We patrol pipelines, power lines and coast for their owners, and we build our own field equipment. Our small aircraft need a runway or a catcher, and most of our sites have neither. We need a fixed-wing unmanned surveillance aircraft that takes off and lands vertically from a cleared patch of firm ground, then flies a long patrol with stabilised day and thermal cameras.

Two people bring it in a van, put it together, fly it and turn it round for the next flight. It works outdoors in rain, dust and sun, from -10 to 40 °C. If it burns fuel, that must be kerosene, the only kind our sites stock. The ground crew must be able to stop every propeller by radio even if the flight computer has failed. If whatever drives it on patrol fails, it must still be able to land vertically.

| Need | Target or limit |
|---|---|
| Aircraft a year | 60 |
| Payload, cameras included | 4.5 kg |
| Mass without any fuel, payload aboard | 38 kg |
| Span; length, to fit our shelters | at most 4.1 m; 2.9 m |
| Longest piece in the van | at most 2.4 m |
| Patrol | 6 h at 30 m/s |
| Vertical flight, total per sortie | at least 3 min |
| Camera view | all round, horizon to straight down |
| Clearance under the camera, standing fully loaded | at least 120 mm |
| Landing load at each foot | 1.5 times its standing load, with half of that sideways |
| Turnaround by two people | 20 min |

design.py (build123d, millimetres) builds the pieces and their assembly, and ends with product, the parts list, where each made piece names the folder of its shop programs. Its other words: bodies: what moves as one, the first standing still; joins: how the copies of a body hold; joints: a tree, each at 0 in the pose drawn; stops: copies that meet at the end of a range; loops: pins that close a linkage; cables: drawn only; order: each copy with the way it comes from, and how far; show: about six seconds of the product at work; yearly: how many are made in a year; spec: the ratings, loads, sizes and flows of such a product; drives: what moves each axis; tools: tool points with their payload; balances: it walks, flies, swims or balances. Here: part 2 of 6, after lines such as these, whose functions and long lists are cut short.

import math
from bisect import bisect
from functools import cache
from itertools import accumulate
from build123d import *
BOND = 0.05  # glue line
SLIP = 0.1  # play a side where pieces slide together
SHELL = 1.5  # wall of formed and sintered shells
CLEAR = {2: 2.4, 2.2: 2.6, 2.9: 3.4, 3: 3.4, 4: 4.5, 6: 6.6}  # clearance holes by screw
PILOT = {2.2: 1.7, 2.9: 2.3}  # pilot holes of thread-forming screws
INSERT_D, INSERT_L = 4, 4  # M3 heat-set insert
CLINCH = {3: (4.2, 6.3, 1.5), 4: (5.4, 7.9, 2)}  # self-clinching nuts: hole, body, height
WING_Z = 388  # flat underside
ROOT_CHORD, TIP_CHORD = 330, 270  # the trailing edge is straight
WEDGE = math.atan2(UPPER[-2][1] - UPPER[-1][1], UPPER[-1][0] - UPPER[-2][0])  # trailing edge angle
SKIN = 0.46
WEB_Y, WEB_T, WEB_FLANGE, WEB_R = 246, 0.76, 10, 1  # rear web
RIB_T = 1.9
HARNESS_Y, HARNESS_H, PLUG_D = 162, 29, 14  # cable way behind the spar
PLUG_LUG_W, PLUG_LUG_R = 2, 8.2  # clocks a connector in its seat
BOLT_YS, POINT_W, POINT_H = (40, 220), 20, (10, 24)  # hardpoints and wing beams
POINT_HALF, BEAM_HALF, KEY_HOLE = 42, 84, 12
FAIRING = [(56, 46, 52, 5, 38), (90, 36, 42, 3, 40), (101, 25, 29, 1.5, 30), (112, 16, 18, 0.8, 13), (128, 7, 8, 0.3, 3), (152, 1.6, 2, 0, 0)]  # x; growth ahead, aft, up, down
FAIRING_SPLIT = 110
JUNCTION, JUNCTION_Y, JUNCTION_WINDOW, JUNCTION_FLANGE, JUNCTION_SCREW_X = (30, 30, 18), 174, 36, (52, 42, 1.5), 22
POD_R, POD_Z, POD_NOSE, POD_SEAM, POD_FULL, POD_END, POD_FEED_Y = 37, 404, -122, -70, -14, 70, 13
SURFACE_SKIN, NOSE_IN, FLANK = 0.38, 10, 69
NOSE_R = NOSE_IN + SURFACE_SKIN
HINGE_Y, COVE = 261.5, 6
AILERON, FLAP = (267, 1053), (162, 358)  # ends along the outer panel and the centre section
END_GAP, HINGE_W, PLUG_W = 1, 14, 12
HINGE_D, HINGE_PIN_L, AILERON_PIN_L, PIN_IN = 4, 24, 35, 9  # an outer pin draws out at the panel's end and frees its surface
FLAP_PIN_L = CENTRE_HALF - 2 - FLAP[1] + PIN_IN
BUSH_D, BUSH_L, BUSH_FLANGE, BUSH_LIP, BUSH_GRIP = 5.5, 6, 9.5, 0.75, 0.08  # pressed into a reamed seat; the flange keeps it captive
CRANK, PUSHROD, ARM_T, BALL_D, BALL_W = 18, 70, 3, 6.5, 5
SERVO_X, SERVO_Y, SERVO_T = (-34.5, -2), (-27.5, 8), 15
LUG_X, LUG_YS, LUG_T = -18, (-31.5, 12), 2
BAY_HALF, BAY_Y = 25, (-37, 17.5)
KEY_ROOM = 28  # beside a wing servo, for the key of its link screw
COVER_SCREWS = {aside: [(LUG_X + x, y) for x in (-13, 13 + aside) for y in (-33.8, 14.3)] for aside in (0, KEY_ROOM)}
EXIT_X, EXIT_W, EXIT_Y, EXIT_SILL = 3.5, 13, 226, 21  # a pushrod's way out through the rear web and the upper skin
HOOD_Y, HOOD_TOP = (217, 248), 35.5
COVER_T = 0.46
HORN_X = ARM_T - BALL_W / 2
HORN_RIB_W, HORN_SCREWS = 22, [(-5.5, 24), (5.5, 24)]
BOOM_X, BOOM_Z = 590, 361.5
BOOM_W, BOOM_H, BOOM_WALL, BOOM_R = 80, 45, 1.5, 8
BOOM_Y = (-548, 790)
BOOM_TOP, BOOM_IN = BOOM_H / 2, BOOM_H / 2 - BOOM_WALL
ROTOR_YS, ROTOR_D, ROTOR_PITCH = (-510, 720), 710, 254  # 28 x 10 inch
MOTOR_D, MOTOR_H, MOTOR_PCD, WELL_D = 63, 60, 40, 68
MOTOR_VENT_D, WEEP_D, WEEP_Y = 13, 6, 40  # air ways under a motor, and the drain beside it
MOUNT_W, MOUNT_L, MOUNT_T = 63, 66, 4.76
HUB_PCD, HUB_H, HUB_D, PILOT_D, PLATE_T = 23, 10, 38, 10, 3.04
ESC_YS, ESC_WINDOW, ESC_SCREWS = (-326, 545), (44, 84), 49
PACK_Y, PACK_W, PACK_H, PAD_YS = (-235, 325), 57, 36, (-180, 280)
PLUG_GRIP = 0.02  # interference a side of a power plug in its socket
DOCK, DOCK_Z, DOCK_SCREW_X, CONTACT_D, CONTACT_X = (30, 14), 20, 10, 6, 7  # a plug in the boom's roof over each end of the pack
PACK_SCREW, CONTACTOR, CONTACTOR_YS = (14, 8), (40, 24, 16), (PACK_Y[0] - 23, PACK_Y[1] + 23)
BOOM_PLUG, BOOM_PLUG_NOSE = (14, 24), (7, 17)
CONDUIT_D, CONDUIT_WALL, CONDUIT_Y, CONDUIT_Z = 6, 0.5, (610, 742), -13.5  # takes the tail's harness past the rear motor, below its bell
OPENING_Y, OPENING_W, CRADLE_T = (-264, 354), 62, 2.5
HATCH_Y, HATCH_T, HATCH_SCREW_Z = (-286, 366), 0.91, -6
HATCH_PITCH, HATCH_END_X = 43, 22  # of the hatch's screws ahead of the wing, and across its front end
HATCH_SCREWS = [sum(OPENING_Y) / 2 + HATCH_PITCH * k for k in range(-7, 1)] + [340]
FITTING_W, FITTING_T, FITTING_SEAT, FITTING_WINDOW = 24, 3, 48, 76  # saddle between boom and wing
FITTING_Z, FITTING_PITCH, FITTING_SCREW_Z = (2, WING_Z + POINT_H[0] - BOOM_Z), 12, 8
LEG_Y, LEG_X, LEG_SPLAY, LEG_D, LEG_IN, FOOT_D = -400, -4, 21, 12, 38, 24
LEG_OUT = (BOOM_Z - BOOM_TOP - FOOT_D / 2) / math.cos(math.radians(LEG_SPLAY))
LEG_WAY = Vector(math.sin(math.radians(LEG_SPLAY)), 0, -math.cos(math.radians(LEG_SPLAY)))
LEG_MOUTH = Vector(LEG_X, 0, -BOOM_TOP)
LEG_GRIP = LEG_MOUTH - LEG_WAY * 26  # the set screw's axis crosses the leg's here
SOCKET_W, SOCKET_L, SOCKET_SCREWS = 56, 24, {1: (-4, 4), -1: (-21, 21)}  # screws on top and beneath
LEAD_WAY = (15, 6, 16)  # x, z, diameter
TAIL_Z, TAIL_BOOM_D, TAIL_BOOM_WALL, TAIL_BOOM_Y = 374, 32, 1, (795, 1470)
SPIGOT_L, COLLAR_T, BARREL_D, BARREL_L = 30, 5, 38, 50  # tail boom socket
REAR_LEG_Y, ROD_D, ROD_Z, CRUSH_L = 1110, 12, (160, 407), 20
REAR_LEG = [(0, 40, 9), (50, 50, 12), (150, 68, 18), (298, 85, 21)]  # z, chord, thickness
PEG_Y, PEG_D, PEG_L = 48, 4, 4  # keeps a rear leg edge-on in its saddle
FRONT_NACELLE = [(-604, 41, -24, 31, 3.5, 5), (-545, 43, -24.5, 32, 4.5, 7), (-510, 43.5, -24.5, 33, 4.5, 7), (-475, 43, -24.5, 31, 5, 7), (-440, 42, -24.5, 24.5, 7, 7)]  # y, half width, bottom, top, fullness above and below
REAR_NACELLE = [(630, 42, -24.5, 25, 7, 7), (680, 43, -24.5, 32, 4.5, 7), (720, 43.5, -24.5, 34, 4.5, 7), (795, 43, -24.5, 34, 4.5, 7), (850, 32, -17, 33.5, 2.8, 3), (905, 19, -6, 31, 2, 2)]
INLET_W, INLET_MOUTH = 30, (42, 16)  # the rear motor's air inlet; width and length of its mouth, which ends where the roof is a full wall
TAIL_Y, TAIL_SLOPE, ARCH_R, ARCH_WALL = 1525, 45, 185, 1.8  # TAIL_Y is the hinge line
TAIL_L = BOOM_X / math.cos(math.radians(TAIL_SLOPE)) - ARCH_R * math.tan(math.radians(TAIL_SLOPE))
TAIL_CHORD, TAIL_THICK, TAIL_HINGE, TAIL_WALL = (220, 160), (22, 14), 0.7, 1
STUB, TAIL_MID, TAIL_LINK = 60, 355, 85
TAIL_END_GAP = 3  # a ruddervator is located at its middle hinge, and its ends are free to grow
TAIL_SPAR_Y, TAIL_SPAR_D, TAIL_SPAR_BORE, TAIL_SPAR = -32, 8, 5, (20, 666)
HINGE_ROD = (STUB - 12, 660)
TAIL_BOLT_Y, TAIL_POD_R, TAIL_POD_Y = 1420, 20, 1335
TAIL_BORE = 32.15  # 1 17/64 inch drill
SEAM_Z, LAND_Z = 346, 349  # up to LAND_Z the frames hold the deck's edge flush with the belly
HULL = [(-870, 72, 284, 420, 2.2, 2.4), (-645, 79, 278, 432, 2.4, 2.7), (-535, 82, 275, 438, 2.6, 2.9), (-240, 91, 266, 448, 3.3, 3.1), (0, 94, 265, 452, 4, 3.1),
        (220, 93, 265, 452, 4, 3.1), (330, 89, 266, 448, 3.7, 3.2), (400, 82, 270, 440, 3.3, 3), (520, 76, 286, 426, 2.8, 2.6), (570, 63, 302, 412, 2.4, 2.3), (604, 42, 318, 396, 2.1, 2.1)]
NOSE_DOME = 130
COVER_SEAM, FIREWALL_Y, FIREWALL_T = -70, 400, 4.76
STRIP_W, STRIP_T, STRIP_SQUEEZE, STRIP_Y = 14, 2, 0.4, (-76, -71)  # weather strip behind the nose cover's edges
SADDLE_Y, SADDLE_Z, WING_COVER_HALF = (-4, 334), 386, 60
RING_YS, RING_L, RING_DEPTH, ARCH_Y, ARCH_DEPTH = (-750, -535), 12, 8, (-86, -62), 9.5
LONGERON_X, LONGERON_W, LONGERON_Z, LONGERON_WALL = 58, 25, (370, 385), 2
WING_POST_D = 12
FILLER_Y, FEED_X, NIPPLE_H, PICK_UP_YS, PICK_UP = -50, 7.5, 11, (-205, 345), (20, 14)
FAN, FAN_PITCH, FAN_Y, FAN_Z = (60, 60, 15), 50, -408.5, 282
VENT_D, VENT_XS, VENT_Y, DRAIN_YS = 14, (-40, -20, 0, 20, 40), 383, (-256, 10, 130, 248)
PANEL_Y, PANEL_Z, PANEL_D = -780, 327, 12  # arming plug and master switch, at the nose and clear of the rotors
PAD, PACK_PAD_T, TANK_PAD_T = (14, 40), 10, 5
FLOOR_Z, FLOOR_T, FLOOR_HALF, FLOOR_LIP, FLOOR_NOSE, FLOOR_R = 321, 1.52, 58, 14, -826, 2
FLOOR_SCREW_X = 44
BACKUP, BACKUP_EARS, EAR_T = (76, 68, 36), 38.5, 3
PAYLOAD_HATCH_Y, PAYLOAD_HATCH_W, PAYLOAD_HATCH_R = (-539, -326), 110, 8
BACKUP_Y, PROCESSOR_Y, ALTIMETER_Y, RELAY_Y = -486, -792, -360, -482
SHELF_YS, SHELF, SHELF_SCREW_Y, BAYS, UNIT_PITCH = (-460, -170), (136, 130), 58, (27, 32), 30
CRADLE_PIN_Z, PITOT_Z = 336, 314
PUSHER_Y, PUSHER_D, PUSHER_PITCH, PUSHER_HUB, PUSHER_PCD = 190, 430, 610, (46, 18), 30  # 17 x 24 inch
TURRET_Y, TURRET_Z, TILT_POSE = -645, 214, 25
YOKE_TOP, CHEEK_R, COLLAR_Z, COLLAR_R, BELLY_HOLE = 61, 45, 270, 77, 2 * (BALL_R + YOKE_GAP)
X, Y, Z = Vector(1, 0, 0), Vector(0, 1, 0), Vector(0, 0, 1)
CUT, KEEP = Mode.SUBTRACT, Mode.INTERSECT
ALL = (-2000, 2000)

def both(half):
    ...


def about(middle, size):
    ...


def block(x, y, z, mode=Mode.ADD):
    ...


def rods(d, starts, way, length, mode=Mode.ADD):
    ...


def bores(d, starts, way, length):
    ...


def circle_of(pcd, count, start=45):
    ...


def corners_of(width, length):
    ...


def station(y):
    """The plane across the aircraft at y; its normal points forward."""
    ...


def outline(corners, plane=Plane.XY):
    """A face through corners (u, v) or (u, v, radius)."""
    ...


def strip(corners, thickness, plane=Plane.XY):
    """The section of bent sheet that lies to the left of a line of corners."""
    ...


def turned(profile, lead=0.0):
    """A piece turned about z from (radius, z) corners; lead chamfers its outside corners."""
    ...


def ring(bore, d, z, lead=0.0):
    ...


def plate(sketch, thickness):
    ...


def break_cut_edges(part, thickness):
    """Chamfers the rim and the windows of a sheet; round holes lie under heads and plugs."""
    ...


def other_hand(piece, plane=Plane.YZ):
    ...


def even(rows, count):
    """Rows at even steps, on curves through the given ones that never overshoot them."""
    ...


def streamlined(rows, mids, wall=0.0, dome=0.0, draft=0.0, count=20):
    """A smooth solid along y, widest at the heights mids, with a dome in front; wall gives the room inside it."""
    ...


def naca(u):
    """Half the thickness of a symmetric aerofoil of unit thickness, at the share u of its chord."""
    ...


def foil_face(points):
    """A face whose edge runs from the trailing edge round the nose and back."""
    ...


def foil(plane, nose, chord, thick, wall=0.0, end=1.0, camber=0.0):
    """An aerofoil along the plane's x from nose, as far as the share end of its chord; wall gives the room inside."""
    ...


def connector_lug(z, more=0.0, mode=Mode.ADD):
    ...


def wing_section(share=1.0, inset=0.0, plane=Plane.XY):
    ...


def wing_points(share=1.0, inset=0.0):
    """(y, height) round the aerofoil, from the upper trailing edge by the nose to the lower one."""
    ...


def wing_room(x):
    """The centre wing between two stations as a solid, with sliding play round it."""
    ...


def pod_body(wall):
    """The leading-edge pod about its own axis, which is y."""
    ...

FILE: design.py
def make_pod_cap():
    sole = BOOM_Z + BOOM_TOP + 0.5 - POD_Z
    with BuildPart() as room:
        add(pod_body(SHELL))
        block(ALL, ALL, (sole + SHELL, POD_R), KEEP)
    with BuildPart() as part:
        add(pod_body(0))
        block(ALL, (POD_NOSE - 1, POD_SEAM), (sole, POD_R), KEEP)
        add(room.part, mode=CUT)
    return part.part


def make_box(size):
    with BuildSketch() as base:
        RectangleRounded(*size[:2], 2)
    return plate(base.sketch, size[2])


def make_puck(d, high):
    with BuildPart() as part:
        rods(d, [(0, 0, 0)], Z, high)
        fillet(part.edges().sort_by(Axis.Z)[-1], min(d, high) / 3)
    return part.part


def fairing_section(x, ahead, aft, up, down):
    points = wing_points(1, -1.3)
    front, back = points[len(points) // 2][0], points[0][0]
    grown = []
    for k, (y, h) in enumerate(points):
        u = min((y - front) / (back - front), 1)
        swell = math.sin(math.pi * u ** 0.6) * (up if k < len(points) // 2 else -down)
        grown.append((x, -ahead + (ROOT_CHORD + ahead + aft) * u, WING_Z + h + swell))
    return foil_face(grown)


@cache
def root_fairing():
    """The port fillet between wing and fuselage, with the shoulder that closes the deck beside the wing cover."""
    flare = Solid.make_loft([fairing_section(*row).outer_wire() for row in even(FAIRING, 12)])
    saddle = ((WING_COVER_HALF + 0.3, 200), (SADDLE_Y[0] + 0.4, SADDLE_Y[1] - 0.4), (SADDLE_Z + 0.4, 500))
    with BuildPart() as shoulder:
        add(hull(0))
        block(*saddle, KEEP)
    with BuildPart() as deck:
        add(hull(-0.4))
        block((0, 200), (-100, 420), (300, 500), KEEP)
        block(*saddle, CUT)
    with BuildPart() as part:
        add(flare)
        block(saddle[0], ALL, ALL, KEEP)
        add(deck.part, mode=CUT)
        add(shoulder.part)
        add(hull(SHELL), mode=CUT)
        add(wing_room((0, 200)), mode=CUT)
        bores(KEY_HOLE, [(LONGERON_X, y, WING_Z) for y in BOLT_YS], Z, 80)
        bores(WING_POST_D + 2, [(LONGERON_X, y, WING_Z + 9) for y in BOLT_YS], -Z, 20)
    return part.part


def fairing_half(y):
    with BuildPart() as part:
        add(root_fairing())
        block(ALL, y, ALL, KEEP)
    return part.part


def make_port_front_fairing():
    return fairing_half((-100, FAIRING_SPLIT - SLIP))


def make_port_rear_fairing():
    return fairing_half((FAIRING_SPLIT, 420))


def make_starboard_front_fairing():
    return other_hand(make_port_front_fairing())


def make_starboard_rear_fairing():
    return other_hand(make_port_rear_fairing())


# ---------------------------------------------------------------- control surfaces and linkage; x is the hinge or the servo's shaft

def teardrop(r, flank):
    """A round nose with two straight flanks that close at the wing's trailing edge angle."""
    s, c = math.sin(WEDGE / 2), math.cos(WEDGE / 2)
    start, end = (r * s, r * c), (r * s + flank * c, r * c - flank * s)
    with BuildSketch(Plane.YZ) as drop:
        with BuildLine():
            ThreePointArc(start, (-r, 0), (start[0], -start[1]))
            Polyline((start[0], -start[1]), (end[0], -end[1]), end, start)
        make_face()
    return drop.sketch


UPPER_FLANK = Plane.XY.rotated((-math.degrees(WEDGE) / 2, 0, 0)).offset(NOSE_R)


def horn_holes(d, depth):
    bores(d, [UPPER_FLANK.from_local_coords((x, y, 1)) for x, y in HORN_SCREWS], -UPPER_FLANK.z_dir, depth + 1)


def surface_skin(ends):
    """Both flanks are bonded to the edge strips, which closes the section."""
    half = (ends[1] - ends[0]) / 2
    with BuildPart() as part:
        extrude(teardrop(NOSE_R, FLANK), half, both=True)
        extrude(teardrop(NOSE_IN, FLANK + 0.1), half, both=True, mode=CUT)
        horn_holes(CLEAR[2.2], 1)
        break_cut_edges(part, SURFACE_SKIN)
    return part.part


def make_aileron():
    return surface_skin(AILERON)


def make_flap():
    return surface_skin(FLAP)


def make_surface_rib():
    with BuildPart() as part:
        extrude(teardrop(NOSE_IN - BOND, FLANK - 8), PLUG_W / 2, both=True)
        for y, d in ((0, BUSH_D), (14, 10), (26, 7), (36, 5)):
            bores(d, [(-PLUG_W, y, 0)], X, 2 * PLUG_W)
    return part.part


def make_horn_rib():
    """Carries the horn's screws, and spreads its load over both flanks."""
    with BuildPart() as part:
        extrude(teardrop(NOSE_IN - BOND, FLANK - 16), HORN_RIB_W / 2, both=True)
        for y, d in ((0, 15), (14, 9), (35, 6)):
            bores(d, [(-HORN_RIB_W, y, 0)], X, 2 * HORN_RIB_W)
        horn_holes(PILOT[2.2], 7)
    return part.part


def make_hinge_block():
    with BuildPart() as part:
        extrude(wing_section(1, SKIN + BOND, Plane.YZ), HINGE_W / 2, both=True)
        block(ALL, (WEB_Y + BOND, ROOT_CHORD - 10), ALL, KEEP)
        bores(HINGE_D + 2 * BOND, [(-HINGE_W, HINGE_Y, NOSE_R)], X, 2 * HINGE_W)
        bores(INSERT_D, [(0, HINGE_Y, 0)], Z, INSERT_L + 2)
        bores(CLEAR[3], [(0, HINGE_Y, 0)], Z, NOSE_R)
        bores(9, [(-HINGE_W, HINGE_Y + 17, 8)], X, 2 * HINGE_W)
    return part.part


def make_flap_pin():
    with BuildPart() as part:
        rods(HINGE_D, [(0, 0, 0)], Z, FLAP_PIN_L)
    return part.part


def horn_blade(root, fall=0.0):
    """The blade of a control horn, from its eye to a flank that lies at the height root under the hinge and closes at the angle fall."""
    with BuildPart() as part:
        extrude(outline([(-1, -CRANK + 3), (1, -CRANK - 4.3), *[(y, root + y * math.tan(fall)) for y in (30, 8)]], Plane.YZ), BALL_W / 2, both=True)
        rods(9, [(-BALL_W / 2, 0, -CRANK)], X, BALL_W)
        bores(INSERT_D, [(-BALL_W, 0, -CRANK)], X, 2 * BALL_W)
    return part.part


HORN_SOLE = Plane.XY.rotated((-math.degrees(WEDGE), 0, 0)).offset(NOSE_R)


def make_control_horn():
    """Stands on the upper flank, in the lee of the wing."""
    with BuildPart() as part:
        with BuildSketch(HORN_SOLE):
            with Locations((0, 19)):
                RectangleRounded(18, 31, 3)
            with Locations(*HORN_SCREWS):
                Circle(CLEAR[2.2] / 2, mode=CUT)
        extrude(amount=SHELL)
        add(horn_blade(-(NOSE_R + 1) / math.cos(WEDGE), WEDGE), rotation=(0, 180, 0))
    return part.part


def make_pushrod_hood():
    with BuildPart() as part:
        block(both(EXIT_W / 2 + 3), HOOD_Y, (0, HOOD_TOP))
        fillet(part.edges().filter_by(Axis.Y).group_by(Axis.Z)[-1], 4)
        block(both(EXIT_W / 2), ALL, (0, HOOD_TOP - 2), CUT)
        add(wing_room(both(20)).moved(Pos(0, 0, -WING_Z)), mode=CUT)
    return part.part


def servo_posts(aside=0):
    """Posts in a servo bay: two over the servo's lugs and four for the cover."""
    roof, walls = SERVO_T / 2 + 0.8, (BAY_Y[0] - 0.5, BAY_Y[1] + 0.5)
    with BuildPart() as part:
        rods(6, [(LUG_X, y, LUG_T / 2) for y in LUG_YS], Z, roof - LUG_T / 2)
        for y, wall in zip(LUG_YS, walls):
            block(about(LUG_X, 5), (y, wall), (LUG_T / 2, roof))
        rods(6, [(x, y, -NOSE_R) for x, y in COVER_SCREWS[aside]], Z, roof + NOSE_R)
        for (x, y), wall in zip(COVER_SCREWS[aside], 2 * walls):
            block(about(x, 5), (y, wall), (SKIN + BOND - NOSE_R, roof))
        bores(PILOT[2.2], [(LUG_X, y, LUG_T / 2) for y in LUG_YS], Z, 6)
        bores(PILOT[2.2], [(x, y, -NOSE_R) for x, y in COVER_SCREWS[aside]], Z, 8)
    return part.part


def servo_bay(more, z, mode=Mode.ADD, aside=0):
    block((LUG_X - BAY_HALF - more, LUG_X + BAY_HALF + aside + more), (BAY_Y[0] - more, BAY_Y[1] + more), z, mode)


def make_port_servo_frame():
    sole = SKIN + BOND - NOSE_R
    with BuildPart() as part:
        servo_bay(1.2, (sole, SERVO_T / 2 + 1.5), aside=KEY_ROOM)
        servo_bay(6, (sole, sole + 1.2), aside=KEY_ROOM)
        servo_bay(0, (sole, SERVO_T / 2 + 0.3), CUT)
        block((SERVO_X[1] + 1, LUG_X + BAY_HALF + KEY_ROOM), BAY_Y, ALL, CUT)  # the arm stands up into the wing
        bores(6, [(LUG_X - 40, -20, 0)], X, 110)  # way out for the lead, to either side
        add(servo_posts(KEY_ROOM))
    return part.part


def make_starboard_servo_frame():
    return other_hand(make_port_servo_frame())


def servo_cover(aside):
    with BuildSketch() as cover:
        with Locations((LUG_X + aside / 2, sum(BAY_Y) / 2)):
            RectangleRounded(2 * BAY_HALF + aside + 4, BAY_Y[1] - BAY_Y[0] + 4, 3)
        with Locations(*COVER_SCREWS[aside]):
            Circle(CLEAR[2.2] / 2, mode=CUT)
    return cover.sketch


def make_wing_servo_cover():
    with BuildPart() as part:
        extrude(servo_cover(KEY_ROOM), COVER_T, dir=Z)
        break_cut_edges(part, COVER_T)
    return part.part


def make_tail_servo_cover():
    with BuildSketch() as cover:
        add(servo_cover(0))
        with Locations((ARM_T / 2, 0)):
            RectangleRounded(ARM_T + 2, 24, 1, mode=CUT)
    return plate(cover.sketch, COVER_T)


def make_servo_case():
    with BuildPart() as part:
        block(SERVO_X, SERVO_Y, both(SERVO_T / 2))
        fillet(part.edges().filter_by(Axis.X), 1.5)
        block(about(LUG_X, 12), (LUG_YS[0] - 3.5, LUG_YS[1] + 3.5), both(LUG_T / 2))
        bores(CLEAR[2], [(LUG_X, y, -LUG_T) for y in LUG_YS], Z, 2 * LUG_T)
        bores(6.06, [(SERVO_X[1], 0, 0)], -X, 8)
    return part.part


def make_servo_arm():
    """The splined output shaft with its clamped arm."""
    with BuildPart() as part:
        with BuildSketch(Plane.YZ):
            with Locations((0, -CRANK / 2)):
                SlotCenterToCenter(CRANK, 8, rotation=90)
            Circle(5.5)
        extrude(amount=ARM_T)
        rods(6, [(0, 0, 0)], -X, 9.9)
        bores(3, [(0, 0, -CRANK)], X, ARM_T)
    return part.part


def make_link_body():
    with BuildPart() as part:
        rods(9, [(-1.7, 0, 0)], X, 3.4)
        rods(4.8, [(0, 4, 0)], Y, 13)
        Sphere(BALL_D / 2 + 0.03, rotation=(0, 90, 0), mode=CUT)
        bores(3, [(0, 17, 0)], -Y, 9)
    return part.part


def make_link_ball():
    with BuildPart() as part:
        Sphere(BALL_D / 2, rotation=(0, 90, 0))
        block(both(BALL_W / 2), both(BALL_D), both(BALL_D), KEEP)
        bores(3.05, [(-BALL_W, 0, 0)], X, 2 * BALL_W)
    return part.part


# ---------------------------------------------------------------- booms, from the tube's axis

def boom_section(more=0.0, y=0.0):
    with BuildSketch(station(y)) as tube:
        RectangleRounded(BOOM_W + 2 * more, BOOM_H + 2 * more, BOOM_R + more)
    return tube.sketch


MOTOR_SCREWS = [(x, y + rotor) for rotor in ROTOR_YS for x, y in circle_of(MOTOR_PCD, 4)]
MOTOR_VENTS = [(0, 0), *circle_of(MOTOR_PCD, 4, 0)]
WEEPS = [(0, ROTOR_YS[0] + WEEP_Y), (0, ROTOR_YS[1] - WEEP_Y)]
FITTING_YS = [bolt + y for bolt in BOLT_YS for y in both(FITTING_PITCH / 2)]
ESC_NUTS = [(0, y + end) for y in ESC_YS for end in both(ESC_SCREWS)]
DOCK_SCREWS = [(x, end - y) for end, y in zip(PACK_Y, both(DOCK[1] / 2)) for x in both(DOCK_SCREW_X)]
CONTACTOR_SCREWS = [(x, y) for y in CONTACTOR_YS for x in both(UNIT_PITCH / 2)]
SPIGOT_SCREWS = [(x, BOOM_Y[1] - SPIGOT_L / 2) for x in both(22)]
HATCH_END_SCREWS = [(x, (HATCH_Y[0] + OPENING_Y[0]) / 2) for x in both(HATCH_END_X)]
BOOM_WINDOWS = {1: [(y, *ESC_WINDOW) for y in ESC_YS] + [(JUNCTION_Y, *BOOM_PLUG)], -1: [(sum(OPENING_Y) / 2, OPENING_W, OPENING_Y[1] - OPENING_Y[0])]}  # on top and beneath: y, width, length
BOOM_ROUNDS = {1: [(y, WELL_D) for y in ROTOR_YS], -1: [(LEG_Y, 24)]}  # y, diameter
BOOM_HOLES = {1: {CLEAR[4]: [(x, LEG_Y + x) for x in SOCKET_SCREWS[1]], CLINCH[3][0]: ESC_NUTS, CLEAR[3]: DOCK_SCREWS + CONTACTOR_SCREWS},
              -1: {CLEAR[4]: MOTOR_SCREWS + SPIGOT_SCREWS + [(x, LEG_Y) for x in SOCKET_SCREWS[-1]], WEEP_D: WEEPS, CLINCH[4][0]: HATCH_END_SCREWS,
                   MOTOR_VENT_D: [(x, y + rotor) for rotor in ROTOR_YS for x, y in MOTOR_VENTS]}}
SIDE_HOLES = [*[(y, HATCH_SCREW_Z, CLINCH[4][0]) for y in HATCH_SCREWS], *[(y, FITTING_SCREW_Z, CLINCH[4][0]) for y in FITTING_YS],
              (LEG_Y, LEG_GRIP.Z, WEEP_D)]  # y, z, diameter; the last lets a key reach the leg's set screw
WINDOW_R = 5


def make_boom_tube():
    with BuildPart() as part:
        extrude(boom_section(0, BOOM_Y[1]), BOOM_Y[1] - BOOM_Y[0])
        extrude(boom_section(-BOOM_WALL, BOOM_Y[1]), BOOM_Y[1] - BOOM_Y[0], mode=CUT)
        for side in (1, -1):
            with BuildSketch(Plane.XY.offset(side * BOOM_TOP)):
                for y, width, length in BOOM_WINDOWS[side]:
                    with Locations((0, y)):
                        RectangleRounded(width, length, WINDOW_R)
                for y, d in BOOM_ROUNDS[side]:
                    with Locations((0, y)):
                        Circle(d / 2)
                for d, spots in BOOM_HOLES[side].items():
                    with Locations(*spots):
                        Circle(d / 2)
            extrude(amount=-side * 2 * BOOM_WALL, mode=CUT)
        for y, z, d in SIDE_HOLES:
            bores(d, [(-BOOM_W, y, z)], X, 2 * BOOM_W)
    return part.part


def make_motor_mount():
    with BuildSketch() as mount:
        RectangleRounded(MOUNT_W, MOUNT_L, 12)
        with Locations(*MOTOR_VENTS):
            Circle(MOTOR_VENT_D / 2, mode=CUT)
        with Locations(*circle_of(MOTOR_PCD, 4)):
            Circle(2.5, mode=CUT)
    return plate(mount.sketch, MOUNT_T)


def motor_well(rotor):
    bores(WELL_D, [(0, rotor, 0)], Z, BOOM_H)
    bores(MOTOR_VENT_D, [(x, y + rotor, 0) for x, y in MOTOR_VENTS], -Z, BOOM_H)
    bores(WEEP_D, [(*WEEPS[ROTOR_YS.index(rotor)], 0)], -Z, BOOM_H)
    bores(9, [(x, y + rotor, 0) for x, y in circle_of(MOTOR_PCD, 4)], -Z, BOOM_H)


def make_front_nacelle():
    mids = [0] * len(FRONT_NACELLE)
    with BuildPart() as nose:
        add(streamlined(FRONT_NACELLE, mids, 3, dome=50))
        block(ALL, (FRONT_NACELLE[0][0], BOOM_Y[0] + 1), ALL, KEEP)
    with BuildPart() as part:
        add(streamlined(FRONT_NACELLE, mids, dome=50))
        extrude(boom_section(SLIP, 0), SLIP - BOOM_Y[0], mode=CUT)
        add(nose.part, mode=CUT)
        motor_well(ROTOR_YS[0])
    return part.part


def make_rear_nacelle():
    front, rise = REAR_NACELLE[0][0], TAIL_Z - BOOM_Z
    mids, collar = [0, 0, 0, 0, rise / 2, rise], BOOM_Y[1] + COLLAR_T + 0.5
    with BuildPart() as cone:
        add(streamlined(REAR_NACELLE, mids, SHELL))
        block(ALL, (REAR_NACELLE[1][0] - 20, collar + 80), ALL, KEEP)
        block(ALL, (0, collar - 1), (-BOOM_H, BOOM_TOP - 3), CUT)
        block(ALL, ALL, (-BOOM_H, -BOOM_IN), CUT)
        block(both(12), (ROTOR_YS[1], 1000), (rise + 5, BOOM_H), CUT)
    with BuildPart() as part:
        add(streamlined(REAR_NACELLE, mids))
        extrude(boom_section(SLIP, collar), 300, mode=CUT)
        add(cone.part, mode=CUT)
        bores(BARREL_D + 0.6, [(0, BOOM_Y[1] + BARREL_L + 1, rise)], -Y, 300)
        block(both(INLET_W / 2), (front, ROTOR_YS[1]), (0, BOOM_H), CUT)
        block(both(INLET_MOUTH[0] / 2), (front, front + INLET_MOUTH[1]), (0, BOOM_H), CUT)
        block(both(INLET_MOUTH[0] / 2), (front, collar), (0, BOOM_TOP + 3.5), CUT)  # passes over the tail boom socket
        bores(TAIL_BOOM_D + 0.4, [(0, BOOM_Y[1], rise)], Y, 200)
        motor_well(ROTOR_YS[1])
        bores(9, [(x, y, 0) for x, y in SPIGOT_SCREWS], -Z, BOOM_H)
    return part.part


def make_lift_stator():
    with BuildPart() as part:
        add(turned([(5.03, 0), (MOTOR_D / 2 - 3, 0), (MOTOR_D / 2, 3), (MOTOR_D / 2, 8), (12, 8), (12, 10), (27.5, 10), (27.5, 48), (5.03, 48)]))
        bores(4, [(x, y, 0) for x, y in circle_of(MOTOR_PCD, 4)], Z, 7.5)
        bores(MOTOR_VENT_D, [(x, y, 0) for x, y in MOTOR_VENTS[1:]], Z, MOTOR_H)  # the bell draws air through the open base and the windings
    return part.part


def make_lift_bell():
    r = MOTOR_D / 2
    with BuildPart() as part:
        add(turned([(0, 1), (5, 1), (5, 48.1), (8, 48.1), (8, 50), (28, 50), (28, 9), (r, 9), (r, 50), (r - 5, 54), (17, 55), (17, MOTOR_H),
                    (PILOT_D / 2, MOTOR_H), (PILOT_D / 2, MOTOR_H + HUB_H + 2), (0, MOTOR_H + HUB_H + 2)]))
        bores(8, [(x, y, 49) for x, y in circle_of(45, 8, 0)], Z, 8)  # cooling holes
        bores(4, [(x, y, MOTOR_H) for x, y in circle_of(HUB_PCD, 4)], -Z, 9)
    return part.part


def propeller(d, pitch, blades, hub, pcd, screws, rows, depth, cone=0.0):
    """A propeller that pulls toward +z when it turns anticlockwise; rows: share of the radius, chord, thickness.

    Near the root a blade is at most the share depth of its radius deep.
    """
    sections = []
    for share, chord, thick in rows:
        r = share * d / 2
        angle = min(math.atan(pitch / (2 * math.pi * r)), math.asin(min(1, max(hub[1] - thick - 1, r * depth) / chord)))
        plane = Plane((r, 0, hub[1] / 2 + cone * share ** 2), x_dir=(0, -math.cos(angle), -math.sin(angle)), z_dir=-X)
        sections.append(foil(plane, -0.42 * chord, chord, thick, camber=0.03))
    blade = Solid.make_loft([s.outer_wire() for s in sections])
    with BuildPart() as part:
        rods(hub[0], [(0, 0, 0)], Z, hub[1])
        with PolarLocations(0, blades):
            add(blade)
        bores(hub[0] + 1, [(0, 0, hub[1]), (0, 0, -10)], Z, 10)  # clamping faces
        bores(PILOT_D + 0.1, [(0, 0, 0)], Z, hub[1])
        bores(4.2, [(x, y, 0) for x, y in circle_of(pcd, screws)], Z, hub[1])
    return part.part


@cache
def make_lift_propeller_ccw():
    rows = [(0.037, 22, 7), (0.12, 34, 6.5), (0.25, 58, 6), (0.4, 62, 5), (0.6, 54, 4), (0.8, 40, 3), (0.93, 28, 2), (1, 11, 1.2)]
    return propeller(ROTOR_D, ROTOR_PITCH, 2, (HUB_D, HUB_H), HUB_PCD, 4, rows, depth=0.2, cone=12)


def make_lift_propeller_cw():
    return other_hand(make_lift_propeller_ccw(), Plane.XZ)


def make_pusher_propeller():
    rows = [(0.07, 20, 11), (0.2, 35, 9), (0.38, 52, 7), (0.56, 43, 5), (0.75, 30, 3.5), (0.9, 19, 2), (1, 7, 1)]
    return propeller(PUSHER_D, PUSHER_PITCH, 3, PUSHER_HUB, PUSHER_PCD, 6, rows, depth=0.5)


def hub_plate(d, pcd, screws):
    with BuildSketch() as disc:
        Circle(d / 2 - 1)
        Circle(PILOT_D / 2 + 0.2, mode=CUT)
        with Locations(*circle_of(pcd, screws)):
            Circle(CLEAR[4] / 2, mode=CUT)
    return plate(disc.sketch, PLATE_T)


def make_rotor_hub_plate():
    return hub_plate(HUB_D, HUB_PCD, 4)


def make_pusher_hub_plate():
    return hub_plate(PUSHER_HUB[0], PUSHER_PCD, 6)


def make_lift_controller():
    """The case hangs in the boom; the finned lid lies on top of it, in the rotor's wash."""
    width, length = ESC_WINDOW
    with BuildPart() as part:
        with BuildSketch():
            RectangleRounded(width - 1, length - 1, WINDOW_R)
        extrude(amount=-22)
        with BuildSketch():
            RectangleRounded(width + 6, 2 * ESC_SCREWS + 10, 6)
        extrude(amount=3)
        for k in range(-4, 5):
            block(about(5 * k, 1.5), both(length / 2), (3, 9))
        bores(CLEAR[3], [(0, y, 0) for y in both(ESC_SCREWS)], Z, 3)
    return part.part


PACK_ENDS = [Pos(0, y, 0) * Rot(0, 0, turn) for y, turn in zip(PACK_Y, (180, 0))]  # y points out of the pack
CONTACTS = [(x, -DOCK[1] / 2, DOCK_Z) for x in both(CONTACT_X)]


def make_lift_pack():
    """A two-pole socket looks up at each end and feeds one motor; the pack fits, with the right polarity, either way round."""
    with BuildPart() as socket:
        block(both(DOCK[0] / 2 + 0.5), (-DOCK[1] - 0.5, 0), (DOCK_Z, PACK_H))
        rods(CONTACT_D, CONTACTS, -Z, 12)
        rods(3, [(PACK_SCREW[0], 0, PACK_SCREW[1])], -Y, 7)
    with BuildPart() as part:
        block(both(PACK_W / 2), PACK_Y, (0, PACK_H))
        fillet(part.edges().filter_by(Axis.Y), 3)
        for end in PACK_ENDS:
            add(socket.part.moved(end), mode=CUT)
    return part.part


def make_pack_plug():
    """From the pack's end and underside. The pack plugs in as its hatch is lifted."""
    r, roof = CONTACT_D / 2 + PLUG_GRIP, BOOM_TOP + BOOM_IN
    contact = turned([(0, -11), (r - 1, -11), (r, -9), (r, 1), (0, 1)])
    with BuildPart() as part:
        block(both(DOCK[0] / 2), (-DOCK[1], 0), (DOCK_Z + 0.5, roof))
        chamfer(part.edges().group_by(Axis.Z)[0], 1.5)
        with Locations(*CONTACTS):
            add(contact)
        bores(3, [(x, -DOCK[1] / 2, roof) for x in both(DOCK_SCREW_X)], -Z, 8)
    return part.part


def make_boom_plug():
    width, length = BOOM_PLUG
    with BuildPart() as part:
        add(make_box((*BOOM_PLUG_NOSE, 11)))
        chamfer(part.edges().group_by(Axis.Z)[-1], 1)
        add(make_box((width + 6, length + 6, 2)))
        with BuildSketch():
            RectangleRounded(width - 2 * SLIP, length - 2 * SLIP, WINDOW_R)
        extrude(amount=-7)
    return part.part


def hatch_line():
    """The outside of the battery hatch, (x, z)."""
    x, z, r = BOOM_W / 2 + HATCH_T, -BOOM_TOP - HATCH_T, 6 + HATCH_T
    return [(-x, 1), (-x, z, r), (x, z, r), (x, 1)]

HATCH_WEEPS = [(0, OPENING_Y[0] + 5), (0, OPENING_Y[1] - 5)]


def make_battery_hatch():
    """A stressed panel: it closes the boom's section, which the front leg twists."""
    with BuildPart() as part:
        extrude(strip(hatch_line(), HATCH_T, station(HATCH_Y[0])), HATCH_Y[1] - HATCH_Y[0], dir=Y)
        bores(CLEAR[4], [(-BOOM_W, y, HATCH_SCREW_Z) for y in HATCH_SCREWS], X, 2 * BOOM_W)
        bores(CLEAR[4], [(x, y, 0) for x, y in HATCH_END_SCREWS], -Z, BOOM_H)
        bores(WEEP_D, [(x, y, 0) for x, y in HATCH_WEEPS], -Z, BOOM_H)
        break_cut_edges(part, HATCH_T)
    return part.part


def make_pack_cradle():
    with BuildPart() as part:
        block(both(PACK_W / 2 + 2), (-20, CRADLE_T), (0, 14))
        block(both(PACK_W / 2 + SLIP), (-20, 0), ALL, CUT)
        block(both(24), (0, 20), (0, 2))
        for x in (-23, -1, 21):
            extrude(outline([(2, 1), (19, 1), (2, 13)], Plane.YZ.offset(x)), 2, dir=X)
        bores(CLEAR[3], [(PACK_SCREW[0], 0, PACK_SCREW[1])], Y, CRADLE_T)
    return part.part


def make_pad(thickness):
    with BuildSketch() as pad:
        RectangleRounded(*PAD, 2)
    return plate(pad.sketch, thickness)


def make_conduit():
    return ring(CONDUIT_D - 2 * CONDUIT_WALL, CONDUIT_D, CONDUIT_Y)


def fitting_outline():
    side, (low, top) = BOOM_W / 2, FITTING_Z
    half = [(side + BOND, BOOM_TOP + BOND, BOOM_R + BOND), (side + BOND, low), (side + FITTING_T, low), (side + FITTING_T, BOOM_TOP - 0.5, 6), (FITTING_SEAT / 2, top)]
    return outline(half + [(-x, *rest) for x, *rest in half[::-1]], station(0))


def make_wing_fitting():
    """A saddle, bonded over the boom and screwed to both side walls, which take its load in shear; its broad seat takes the roll."""
    with BuildPart() as part:
        extrude(fitting_outline(), FITTING_W / 2, both=True)
        bores(6, [(0, 0, 0)], Z, FITTING_Z[1])
        bores(CLEAR[4], [(-BOOM_W, y, FITTING_SCREW_Z) for y in both(FITTING_PITCH / 2)], X, 2 * BOOM_W)
    return part.part


def leg_socket_outline():
    """The notch gives the leg's bore a square face to start on."""
    half, low, top = SOCKET_W / 2, -BOOM_IN, BOOM_IN - SLIP
    notch = [(-14, low), (6, low + 20 * math.tan(math.radians(LEG_SPLAY)), 5.5), (14, low)]
    return outline([(-half, low), *notch, (half, low), (half, top), (-half, top)], station(0))


def make_leg_socket():
    with BuildPart() as part:
        extrude(leg_socket_outline(), SOCKET_L / 2, both=True)
        bores(LEG_D + 0.1, [LEG_MOUTH - LEG_WAY * LEG_IN], LEG_WAY, 2 * LEG_IN)
        bores(5, [LEG_GRIP], -X, SOCKET_W)
        bores(4, [(x, x, BOOM_IN - SLIP) for x in SOCKET_SCREWS[1]], -Z, 11)
        bores(4, [(x, 0, -BOOM_IN) for x in SOCKET_SCREWS[-1]], Z, 11)
        bores(LEAD_WAY[2], [(LEAD_WAY[0], -SOCKET_L, LEAD_WAY[1])], Y, 2 * SOCKET_L)  # way for the motor's leads
    return part.part


def make_front_leg():
    """The spring of the landing gear; it bottoms in its socket."""
    with BuildPart() as part:
        rods(LEG_D, [(0, 0, -LEG_IN)], Z, LEG_IN + LEG_OUT)
    return part.part


def make_ball_foot():
    with BuildPart() as part:
        Sphere(FOOT_D / 2)
        rods(LEG_D + 3, [(0, 0, 0)], -Z, 18)
        bores(LEG_D + 0.1, [(0, 0, 0)], -Z, 18)
    return part.part


SPIGOT_POCKET, SPIGOT_POCKET_Z, CABLE_BORE = (70, 30), 2.5, 16


def make_tail_boom_socket():
    """Plugs the end of the boom tube and carries the tail boom; y = 0 is the tube's end."""
    rise = TAIL_Z - BOOM_Z
    with BuildPart() as part:
        extrude(boom_section(-BOOM_WALL - SLIP), SPIGOT_L)
        extrude(boom_section(), -COLLAR_T)
        rods(BARREL_D, [(0, 0, rise)], Y, BARREL_L)
        fillet([e for e in part.edges().filter_by(Axis.Y) if abs(e.center().Z - BOOM_TOP) < 0.01 and abs(e.center().X) < BARREL_D / 2], 7)
        with BuildSketch(station(0)):
            with Locations((0, SPIGOT_POCKET_Z)):
                RectangleRounded(*SPIGOT_POCKET, 7)
        extrude(amount=SPIGOT_L, mode=CUT)
        bores(TAIL_BOOM_D + 2 * SLIP, [(0, COLLAR_T, rise)], Y, BARREL_L)
        bores(CABLE_BORE, [(0, 0, rise - 4)], Y, COLLAR_T)
        bores(4, [(x, y - BOOM_Y[1], 0) for x, y in SPIGOT_SCREWS], -Z, BOOM_H)
    return part.part


TAIL_NORMAL = Vector(math.sin(math.radians(TAIL_SLOPE)), 0, math.cos(math.radians(TAIL_SLOPE)))


def make_tail_boom():
    with BuildPart() as part:
        rods(TAIL_BOOM_D, [(0, TAIL_BOOM_Y[0], 0)], Y, TAIL_BOOM_Y[1] - TAIL_BOOM_Y[0])
        bores(TAIL_BOOM_D - 2 * TAIL_BOOM_WALL, [(0, 0, 0)], Y, TAIL_BOOM_Y[1])
        bores(ROD_D + 2 * SLIP, [(0, REAR_LEG_Y, -TAIL_BOOM_D)], Z, 2 * TAIL_BOOM_D)
        bores(CLEAR[4], [(-TAIL_BOOM_D, TAIL_BOLT_Y, 0)], X, 2 * TAIL_BOOM_D)
    return part.part


def make_plug_holder():
    """Stops on the tail boom's end and carries its socket. It fills the tube where the tail bolt clamps across it, and that bolt's hole clocks it."""
    r, bolt = TAIL_BOOM_D / 2 - TAIL_BOOM_WALL - SLIP, TAIL_BOLT_Y - TAIL_BOOM_Y[1]
    end = bolt - CRUSH_L / 2
    with BuildPart() as part:
        add(turned([(r - SHELL, end), (r - 0.6, end), (r, end + 1), (r, 0), (r + 0.9, 0), (r + 0.9, RIB_T), (PLUG_D / 2, RIB_T), (PLUG_D / 2, 0), (r - SHELL, 0)]))
        block(both(r - 1.2), both(4.5), about(bolt, CRUSH_L))
        bores(CLEAR[4], [(-r, 0, bolt)], X, 2 * r)
        block(both(10), (0, r), (-30, -4), CUT)  # the socket's way in
        connector_lug((0, RIB_T), SLIP, CUT)
    return part.part


def leg_section(z, chord, thick, wall=0.0):
    return foil(Plane((0, 0, z), x_dir=Y, z_dir=Z), -0.3 * chord, chord, thick, wall, 0.8 if wall else 1)


def make_rear_leg():
    with BuildPart() as part:
        loft([leg_section(*row) for row in REAR_LEG])
        loft([leg_section(*row, SHELL) for row in REAR_LEG[1:]], mode=CUT)
        rods(ROD_D + 3, [(0, 0, ROD_Z[0] - 3)], Z, REAR_LEG[-1][0] - ROD_Z[0] + 3)
        loft([outline([(-w, -1), (w, -1), (w, 1), (-w, 1)], Plane.XY.offset(z)) for z, w in ((ROD_Z[0] - 3, 8.6), (REAR_LEG[-1][0], 10))])  # web to both walls
        bores(PEG_D + 2 * SLIP, [(0, PEG_Y, REAR_LEG[-1][0])], -Z, PEG_L + 1)
        bores(ROD_D + 2 * SLIP, [(0, 0, ROD_Z[0])], Z, 300)
    return part.part


SADDLE_R = TAIL_BOOM_D / 2 + 4
LEG_SEAT = TAIL_Z + SADDLE_R - 1


def make_leg_saddle():
    z, chord, thick = REAR_LEG[-1]
    r = TAIL_BOOM_D / 2
    with BuildPart() as part:
        revolve(outline([(0, -42), (r + 1.2, -42), (SADDLE_R + 1, -20, 40), (SADDLE_R + 1, 35, 80), (r + 1.2, 76), (0, 76)], Plane.XY.offset(TAIL_Z)), Axis((0, 0, TAIL_Z), Y))
        loft([leg_section(z, chord, thick), leg_section(TAIL_Z, chord + 8, thick + 1)])
        bores(TAIL_BOOM_D + 2 * SLIP, [(0, -50, TAIL_Z)], Y, 150)
        bores(ROD_D + 2 * SLIP, [(0, 0, z)], Z, 150)
        bores(18, [(0, 0, LEG_SEAT)], Z, 5)  # seat of the washer
        for y, d in ((-13.5, 10), (15, 13), (30, 11), (41, 7)):
            bores(d, [(0, y, z)], Z, TAIL_Z - z)
        rods(PEG_D, [(0, PEG_Y, z)], -Z, PEG_L)
    return part.part


LEG_ROD = [(0, ROD_Z[0]), (ROD_D / 2, ROD_Z[0]), (ROD_D / 2, LEG_SEAT - 0.7), (ROD_D / 2 - 0.5, LEG_SEAT - 0.2), (4, LEG_SEAT - 0.2), (4, ROD_Z[1] - 0.8), (3.2, ROD_Z[1]), (0, ROD_Z[1])]


def make_leg_rod():
    """Passes the tail boom at its full diameter; its shoulder stops the washer before the tube is crushed."""
    return turned(LEG_ROD)


# ---------------------------------------------------------------- tail; x runs up the hinge line, z toward the inside of the arch

def tail_size(x):
    return [root + (top - root) * x / TAIL_L for root, top in (TAIL_CHORD, TAIL_THICK)]


def tail_section(x, wall=0.0, end=1.0):
    chord, thick = tail_size(x)
    return foil(Plane.YZ.offset(x), -TAIL_HINGE * chord, chord, thick, wall, end)


def hinge_radius(x):
    return tail_size(x)[1] * naca(TAIL_HINGE)


def cove(x):
    return [Face(Wire.make_circle(hinge_radius(s) + 1, Plane.YZ.offset(s))) for s in (x[0] - 1, x[1] + 1)]


def tail_panel(x, filled=None):
    """A length of the fixed tail: three bays between ribs, ahead of a cove."""
    ribs = [x[0] + (x[1] - x[0]) * k / 3 for k in range(4)]
    with BuildPart() as bays:
        for a, b in zip(ribs, ribs[1:]):
            loft([tail_section(s, TAIL_WALL, 0.65) for s in (a + 1.5, b - 1.5)])
        if filled:
            add(filled, mode=CUT)
    with BuildPart() as part:
        loft([tail_section(s) for s in x])
        block(ALL, (-3.5, 100), ALL, CUT)
        loft(cove(x), mode=CUT)
        add(bays.part, mode=CUT)
        for y, d in ((TAIL_SPAR_Y, TAIL_SPAR_D + 2 * SLIP), (-60, 8), (-90, 7)):
            bores(d, [(0, y, 0)], X, TAIL_L + 1)
    return part.part


TAIL_LINKAGE = Pos(TAIL_LINK, 0, 0) * Rot(0, 180, 0)
LOWER_PANEL, UPPER_PANEL = (STUB, TAIL_MID - RIB_T / 2), (TAIL_MID + RIB_T / 2, TAIL_L)
LOWER_BUSHES, UPPER_BUSHES = (STUB + TAIL_END_GAP, LOWER_PANEL[1] - END_GAP), (UPPER_PANEL[0] + END_GAP, TAIL_L - TAIL_END_GAP)


@cache
def make_port_tail_panel():
    with BuildPart() as walls:
        servo_bay(SHELL, both(TAIL_THICK[0]))
    with BuildPart() as housing:
        servo_bay(2.5, (-NOSE_R, 3 - NOSE_R))
    with BuildPart() as bay:
        servo_bay(0, (-NOSE_R, SERVO_T / 2 + 0.3))
        servo_bay(2.3, (-NOSE_R - 2, -NOSE_R))
        rods(6, [(LUG_X - 30, -20, 0)], X, 60)
    servo = TAIL_LINKAGE * Pos(0, -PUSHROD, 0)
    with BuildPart() as part:
        add(tail_panel(LOWER_PANEL, walls.part.moved(servo)))
        add(housing.part.moved(servo))
        add(bay.part.moved(servo), mode=CUT)
        add(servo_posts().moved(servo))
    return part.part


def make_starboard_tail_panel():
    return other_hand(make_port_tail_panel())


def make_upper_tail_panel():
    return tail_panel(UPPER_PANEL)


def make_tail_hinge_rib():
    with BuildSketch() as rib:
        chord, thick = tail_size(TAIL_MID)
        add(foil(Plane.XY, -TAIL_HINGE * chord, chord, thick, end=TAIL_HINGE))
        Circle(hinge_radius(TAIL_MID))
        Circle(HINGE_D / 2 + SLIP, mode=CUT)
        with Locations((TAIL_SPAR_Y, 0), (-60, 0), (-90, 0)):
            Circle(TAIL_SPAR_D / 2 + SLIP, mode=CUT)
    return plate(rib.sketch, RIB_T)


def ruddervator_section(x, wall=0.0):
    r, end = hinge_radius(x), (1 - TAIL_HINGE) * tail_size(x)[0]
    flank = lambda y: r + (0.5 - r) * y / end - wall
    if wall:
        return outline([(4, -flank(4)), (0.7 * end, -flank(0.7 * end)), (0.7 * end, flank(0.7 * end)), (4, flank(4))], Plane.YZ.offset(x))
    with BuildSketch(Plane.YZ.offset(x)) as drop:
        with BuildLine():
            ThreePointArc((0, r), (-r, 0), (0, -r))
            Polyline((0, -r), (end, -0.5), (end, 0.5), (0, r))
        make_face()
    return drop.sketch.face()


def ruddervator(x):
    """Half a ruddervator; it turns on the hinge rod in a bush at each end."""
    with BuildPart() as part:
        loft([ruddervator_section(s) for s in x])
        loft([ruddervator_section(s, TAIL_WALL) for s in (x[0] + 5, x[1] - 5)], mode=CUT)
        bores(BUSH_D, [(0, 0, 0)], X, TAIL_L)
        bores(4, [(x[0] - 1, 12, 0), (x[1] - 7, 12, 0)], X, 8)  # powder holes
        block(about(TAIL_MID, RIB_T + 2 * END_GAP), (-10, 7), ALL, CUT)
    return part.part


@cache
def make_port_ruddervator():
    with BuildPart() as part:
        add(ruddervator((LOWER_BUSHES[0], TAIL_MID)))
        add(horn_blade(-3.3).moved(TAIL_LINKAGE * Pos(HORN_X, 0, 0)))
    return part.part


def make_starboard_ruddervator():
    return other_hand(make_port_ruddervator())


def make_upper_ruddervator():
    return ruddervator((TAIL_MID, UPPER_BUSHES[1]))


TAIL = Plane((BOOM_X, TAIL_Y, TAIL_Z), x_dir=(-TAIL_NORMAL.Z, 0, TAIL_NORMAL.X), z_dir=-TAIL_NORMAL).location
TAIL_SOCKET_Y = TAIL_BOOM_Y[1] + 5  # the wall that carries the tail's connector


@cache
def make_port_tail_socket():
    """The pod on the end of a tail boom, with the root of the tail; from the boom's axis."""
    to_panel, r = Pos(-BOOM_X, 0, -TAIL_Z) * TAIL, TAIL_BOOM_D / 2
    with BuildPart() as stub:
        loft([tail_section(0), tail_section(STUB)])
    with BuildPart() as ways:
        loft([tail_section(s, SHELL, 0.51) for s in (TAIL_POD_R + 1, STUB - 2)])
        for y, d in ((-17, 12), (12, 8), (23, 6)):
            rods(d, [(TAIL_POD_R, y, 0)], X, STUB)
        rods(TAIL_SPAR_D + 2 * SLIP, [(TAIL_SPAR[0], TAIL_SPAR_Y, 0)], X, STUB)
        rods(HINGE_D + 2 * SLIP, [(HINGE_ROD[0], 0, 0)], X, STUB)
        rods(7, [(TAIL_POD_R + 5, -90, 0)], X, STUB)
        rods(6, [(10, -40.5, 0)], (1, -0.35, 0), 17)
    with BuildPart() as part:
        revolve(outline([(0, TAIL_POD_Y), (r + 1.2, TAIL_POD_Y), (TAIL_POD_R, 1362, 150), (TAIL_POD_R, 1545, 170), (3, 1610, 3), (0, 1610)]), Axis.Y)
        add(stub.part.moved(to_panel))
        bores(TAIL_BORE, [(0, TAIL_SOCKET_Y, 0)], -Y, 200)
        revolve(outline([(0, TAIL_SOCKET_Y), (PLUG_D / 2 - 1, TAIL_SOCKET_Y), (PLUG_D / 2 - 1, TAIL_SOCKET_Y + 8), (r + 2, TAIL_SOCKET_Y + 8), (r + 2, 1538), (4, 1598), (0, 1598)]), Axis.Y, mode=CUT)
        bores(PLUG_D + 4.2, [(0, TAIL_SOCKET_Y, 0)], Y, 4)
        block(both(PLUG_LUG_W / 2 + SLIP), (TAIL_SOCKET_Y, TAIL_SOCKET_Y + 9), (-PLUG_LUG_R - SLIP, 0), CUT)  # clocks the plug
        add(ways.part.moved(to_panel), mode=CUT)
        bores(CLEAR[4], [(-TAIL_POD_R, TAIL_BOLT_Y, 0)], X, 2 * TAIL_POD_R)
        for way in (X, -X):
            bores(12, [Y * TAIL_BOLT_Y + way * (TAIL_POD_R - 1)], way, 8)
    return part.part


def make_starboard_tail_socket():
    return other_hand(make_port_tail_socket())


def make_tail_arch():
    """From the centre of its bend."""
    end = Pos(0, -TAIL_Y, -ARCH_Z) * TAIL
    with BuildPart() as sockets:
        for y, d, to in ((TAIL_SPAR_Y, TAIL_SPAR_D, TAIL_SPAR[1]), (0, HINGE_D, HINGE_ROD[1]), (-70, 6, TAIL_L + 24)):
            rods(d + 2 * SLIP, [(to + 0.5, y, 0)], -X, 30)
    with BuildPart() as part:
        revolve(tail_section(TAIL_L).moved(end), Axis((0, 0, 0), -Y), 2 * TAIL_SLOPE)
        revolve(tail_section(TAIL_L, ARCH_WALL, 0.75).moved(Rot(0, -6.5, 0) * end), Axis((0, 0, 0), -Y), 2 * TAIL_SLOPE - 13, mode=CUT)
        add(sockets.part.moved(end), mode=CUT)
        add(other_hand(sockets.part.moved(end)), mode=CUT)
    return part.part


ARCH_Z = TAIL_Z + TAIL_L * math.sin(math.radians(TAIL_SLOPE)) - ARCH_R * math.cos(math.radians(TAIL_SLOPE))


def make_tail_spar():
    return ring(TAIL_SPAR_BORE, TAIL_SPAR_D, TAIL_SPAR)


def make_hinge_rod():
    with BuildPart() as part:
        rods(HINGE_D, [(0, 0, HINGE_ROD[0])], Z, HINGE_ROD[1] - HINGE_ROD[0])
    return part.part


# ---------------------------------------------------------------- fuselage

@cache
def hull(wall):
    return streamlined(HULL, [SEAM_Z] * len(HULL), wall, NOSE_DOME, draft=2, count=64)


def on_hull(start, way):
    """Where a line from inside meets the skin; z points out of it."""
    point, normal = max(hull(0).find_intersection_points(Axis(start, way)), key=lambda hit: hit[0].dot(Vector(way)))
    return Plane(point, z_dir=normal if normal.dot(Vector(way)) > 0 else -normal).location


def z_of(place):
    return place.z_axis.direction


HATCH_RING_Y = (PAYLOAD_HATCH_Y[1] - 11, PAYLOAD_HATCH_Y[1] + 6)
COVER_SPOTS = {y: [on_hull((0, y, SEAM_Z + 12), way) for way in (X, -X)] for y in (*RING_YS, sum(HATCH_RING_Y) / 2, ARCH_Y[0] + 7)}
CRADLE_SPOTS = [on_hull((0, ARCH_Y[0] + 12, CRADLE_PIN_Z), way) for way in (X, -X)]
COWL_SPOTS = {side: [on_hull((0, FIREWALL_Y + 8, SEAM_Z), (x, 0, side * z)) for x in (1, -1) for z in (0.15, 1)] for side in (1, -1)}
CROWN_SPOTS = [on_hull((0, y, SEAM_Z), Z) for y in BOLT_YS]
FILLER_SPOT, FILLER_D = on_hull((0, FILLER_Y, SEAM_Z), Z), 16
PAYLOAD_SPOTS = [on_hull((x, y, SEAM_Z), -Z) for y in (PAYLOAD_HATCH_Y[0] + 5.5, PAYLOAD_HATCH_Y[1] - 5.5) for x in both(32)]
PANEL_SPOTS = [on_hull((0, PANEL_Y, PANEL_Z), way) for way in (X, -X)]
VENT_SPOTS = [on_hull((x, VENT_Y, SEAM_Z), -Z) for x in VENT_XS]
DRAIN_SPOTS = [on_hull((0, y, SEAM_Z), -Z) for y in DRAIN_YS]
PITOT_D, ALTIMETER_D = 6, 24
FAN_SCREWS = [(x, y + FAN_Y) for x, y in corners_of(FAN_PITCH, FAN_PITCH)]


def skin_holes(spots, d=4):
    for spot in spots:
        bores(d, [spot.position + z_of(spot) * 2], -z_of(spot), 6)


def insert_seats(spots):
    for spot in spots:
        bores(INSERT_D, [spot.position], -z_of(spot), SHELL + RING_DEPTH + 2)


def shell(x, y, z):
    with BuildPart() as part:
        add(hull(0))
        block(x, y, z, KEEP)
        add(hull(SHELL), mode=CUT)
    return part.part


ABOVE, BELOW = (SEAM_Z + SLIP, 500), (200, SEAM_Z - SLIP)


def payload_opening(less=0.0):
    with BuildSketch(Plane((0, sum(PAYLOAD_HATCH_Y) / 2, 250))) as opening:
        RectangleRounded(PAYLOAD_HATCH_W - 2 * less, PAYLOAD_HATCH_Y[1] - PAYLOAD_HATCH_Y[0] - 2 * less, PAYLOAD_HATCH_R - less)
    return opening.sketch


def make_payload_hatch():
    """With the grille and the seat of the fan. Air leaves at the nose and behind the tank, so fuel vapour never reaches the boards."""
    with BuildPart() as seat:
        add(hull(SHELL / 2))
        block(both(FAN[0] / 2), about(FAN_Y, FAN[1]), (200, FAN_Z), KEEP)
        bores(FAN[0] - 3, [(0, FAN_Y, 200)], Z, 200)
    with BuildPart() as part:
        add(shell(ALL, PAYLOAD_HATCH_Y, BELOW))
        extrude(payload_opening(0.6), 60, mode=KEEP)
        add(seat.part)
        with BuildSketch(Plane((0, FAN_Y, FAN_Z))):
            for x in range(-21, 22, 6):
                with Locations((x, 0)):
                    SlotOverall(2 * math.sqrt((FAN[0] / 2 - 3) ** 2 - x ** 2), 4, rotation=90)
        extrude(amount=-30, mode=CUT)
        bores(PILOT[2.9], [(x, y, FAN_Z) for x, y in FAN_SCREWS], -Z, 7.5)
        bores(ALTIMETER_D, [(0, ALTIMETER_Y, 200)], Z, 200)
        skin_holes(PAYLOAD_SPOTS)
    return part.part


def make_fan():
    """Drawn without its blades"""
    screws = corners_of(FAN_PITCH, FAN_PITCH)
    with BuildPart() as part:
        add(make_box(FAN))
        bores(FAN[0] - 3, [(0, 0, 0)], Z, FAN[2])
        rods(26, [(0, 0, 1)], Z, FAN[2] - 1)
        with Locations((0, 0, FAN[2] - 1)), PolarLocations(0, 2, angular_range=180):
            Box(FAN[0] - 1, 3, 2)
        bores(CLEAR[2.9], [(x, y, 0) for x, y in screws], Z, EAR_T)
        bores(8, [(x, y, EAR_T) for x, y in screws], Z, FAN[2])
    return part.part


def make_panel_unit():
    """The arming plug in its socket, or the master switch."""
    r = PANEL_D / 2
    with BuildPart() as part:
        add(turned([(0, -20), (r - BOND, -20), (r - BOND, 0), (r + 2.5, 0), (r + 2.5, 0.6), (r, 1.2), (0, 1.2)]))
        block(both(1), both(r - 1), (1, 5))
    return part.part


def make_belly():
    with BuildPart() as part:
        add(shell(ALL, (-900, FIREWALL_Y), BELOW))
        bores(BELLY_HOLE, [(0, TURRET_Y, 200)], Z, 200)
        extrude(payload_opening(), 60, mode=CUT)
        bores(VENT_D, [(x, y, 200) for x, y in unit_screws(PROCESSOR_Y)], Z, 200)  # the video processor's air outlets, and the way to its screws
        skin_holes(VENT_SPOTS, VENT_D)
        skin_holes(DRAIN_SPOTS, WEEP_D)
        skin_holes(PANEL_SPOTS, PANEL_D)
        bores(PITOT_D + 1, [(0, -900, PITOT_Z)], Y, 100)
        skin_holes(CRADLE_SPOTS)
    return part.part


def make_nose_cover():
    with BuildPart() as part:
        add(shell(ALL, (-900, COVER_SEAM - 0.4), ABOVE))
        skin_holes(sum(COVER_SPOTS.values(), []))
    return part.part


def make_deck():
    with BuildPart() as thinning:  # allowance at the routed edge for a formed wall that varies
        add(hull(SHELL - 0.2))
        block(ALL, SADDLE_Y, (SADDLE_Z - 0.6, SADDLE_Z + 1), KEEP)
    with BuildPart() as part:
        add(shell(ALL, (COVER_SEAM, FIREWALL_Y - 0.3), ABOVE))
        block(ALL, SADDLE_Y, (SADDLE_Z, 500), CUT)
        add(thinning.part, mode=CUT)
        skin_holes([FILLER_SPOT], FILLER_D)
    return part.part


def make_wing_cover():
    with BuildPart() as part:
        add(shell(both(WING_COVER_HALF), (SADDLE_Y[0] + 0.4, SADDLE_Y[1] - 0.4), ABOVE))
        bores(4, [(0, y, WING_Z) for y in BOLT_YS], Z, 100)
    return part.part


COVER_POST_L = round(CROWN_SPOTS[0].position.Z - SHELL - WING_Z - POINT_H[1], 1)
COVER_POST = [(0, -7), (1.6, -7), (2, -6.6), (2, -1.5), (1.5, -1.5), (1.5, 0), (4, 0), (4, COVER_POST_L), (1.5, COVER_POST_L), (1.5, COVER_POST_L - 10), (0, COVER_POST_L - 10)]


def make_cover_post():
    return turned(COVER_POST)


STRIP_BED = SHELL - STRIP_SQUEEZE + STRIP_T


def hull_section(wall, plane, pieces=16):
    rim = (hull(wall) & Face.make_rect(2000, 2000, plane)).face().outer_wire()
    return Face(Wire([Edge.make_spline([rim @ ((k + j / 16) / pieces) for j in range(17)]) for k in range(pieces)]))


@cache
def rim_band(wall, more):
    """Round the nose along the belly's rim."""
    top = Plane.XY.offset(SEAM_Z + STRIP_W / 2 + more)
    with BuildPart() as part:
        extrude(hull_section(wall, top) - hull_section(STRIP_BED, top), STRIP_W + 2 * more, dir=-Z)
        block(ALL, (-900, STRIP_Y[1] + more), ALL, KEEP)
    return part.part


@cache
def arch_band(wall, more):
    """Over the cover arch."""
    front = station(STRIP_Y[0] - more)
    with BuildPart() as part:
        extrude(hull_section(wall, front) - hull_section(STRIP_BED, front), STRIP_Y[1] - STRIP_Y[0] + 2 * more, dir=Y)
        block(ALL, ALL, (SEAM_Z + STRIP_W / 2, 500), KEEP)
    return part.part


def make_weather_strip():
    """Bonded inside the belly's rim, it stands up behind the nose cover's edge."""
    return rim_band(SHELL - STRIP_SQUEEZE, 0)


def make_arch_strip():
    return arch_band(SHELL - STRIP_SQUEEZE, 0)


def hoop(y, z=ALL, gap=BOND, depth=RING_DEPTH):
    """A sintered ring that the shells lie on."""
    with BuildPart() as part:
        add(hull(SHELL + gap))
        block(ALL, y, z, KEEP)
        add(hull(SHELL + depth), mode=CUT)
        if y[0] < COVER_SEAM:
            add(rim_band(0, 0.4), mode=CUT)
    return part.part


def floor_ring(y):
    """A ring with a cross bar under the equipment floor."""
    under = FLOOR_Z - FLOOR_T
    with BuildPart() as bar:
        add(hull(SHELL + 3))
        block(ALL, about(y, RING_L), (under - 12, under), KEEP)
    with BuildPart() as part:
        add(hoop(about(y, RING_L)))
        add(bar.part)
        block(both(FLOOR_HALF + 0.5), ALL, (under, under + FLOOR_LIP + 0.5), CUT)
        bores(PILOT[2.9], [(x, y, under) for x in both(FLOOR_SCREW_X)], -Z, 10)
        insert_seats(COVER_SPOTS[y])
    return part.part


def make_nose_ring():
    with BuildPart() as part:
        add(floor_ring(RING_YS[0]))
        bores(PITOT_D + 2 * SLIP, [(0, -900, PITOT_Z)], Y, 200)
    return part.part
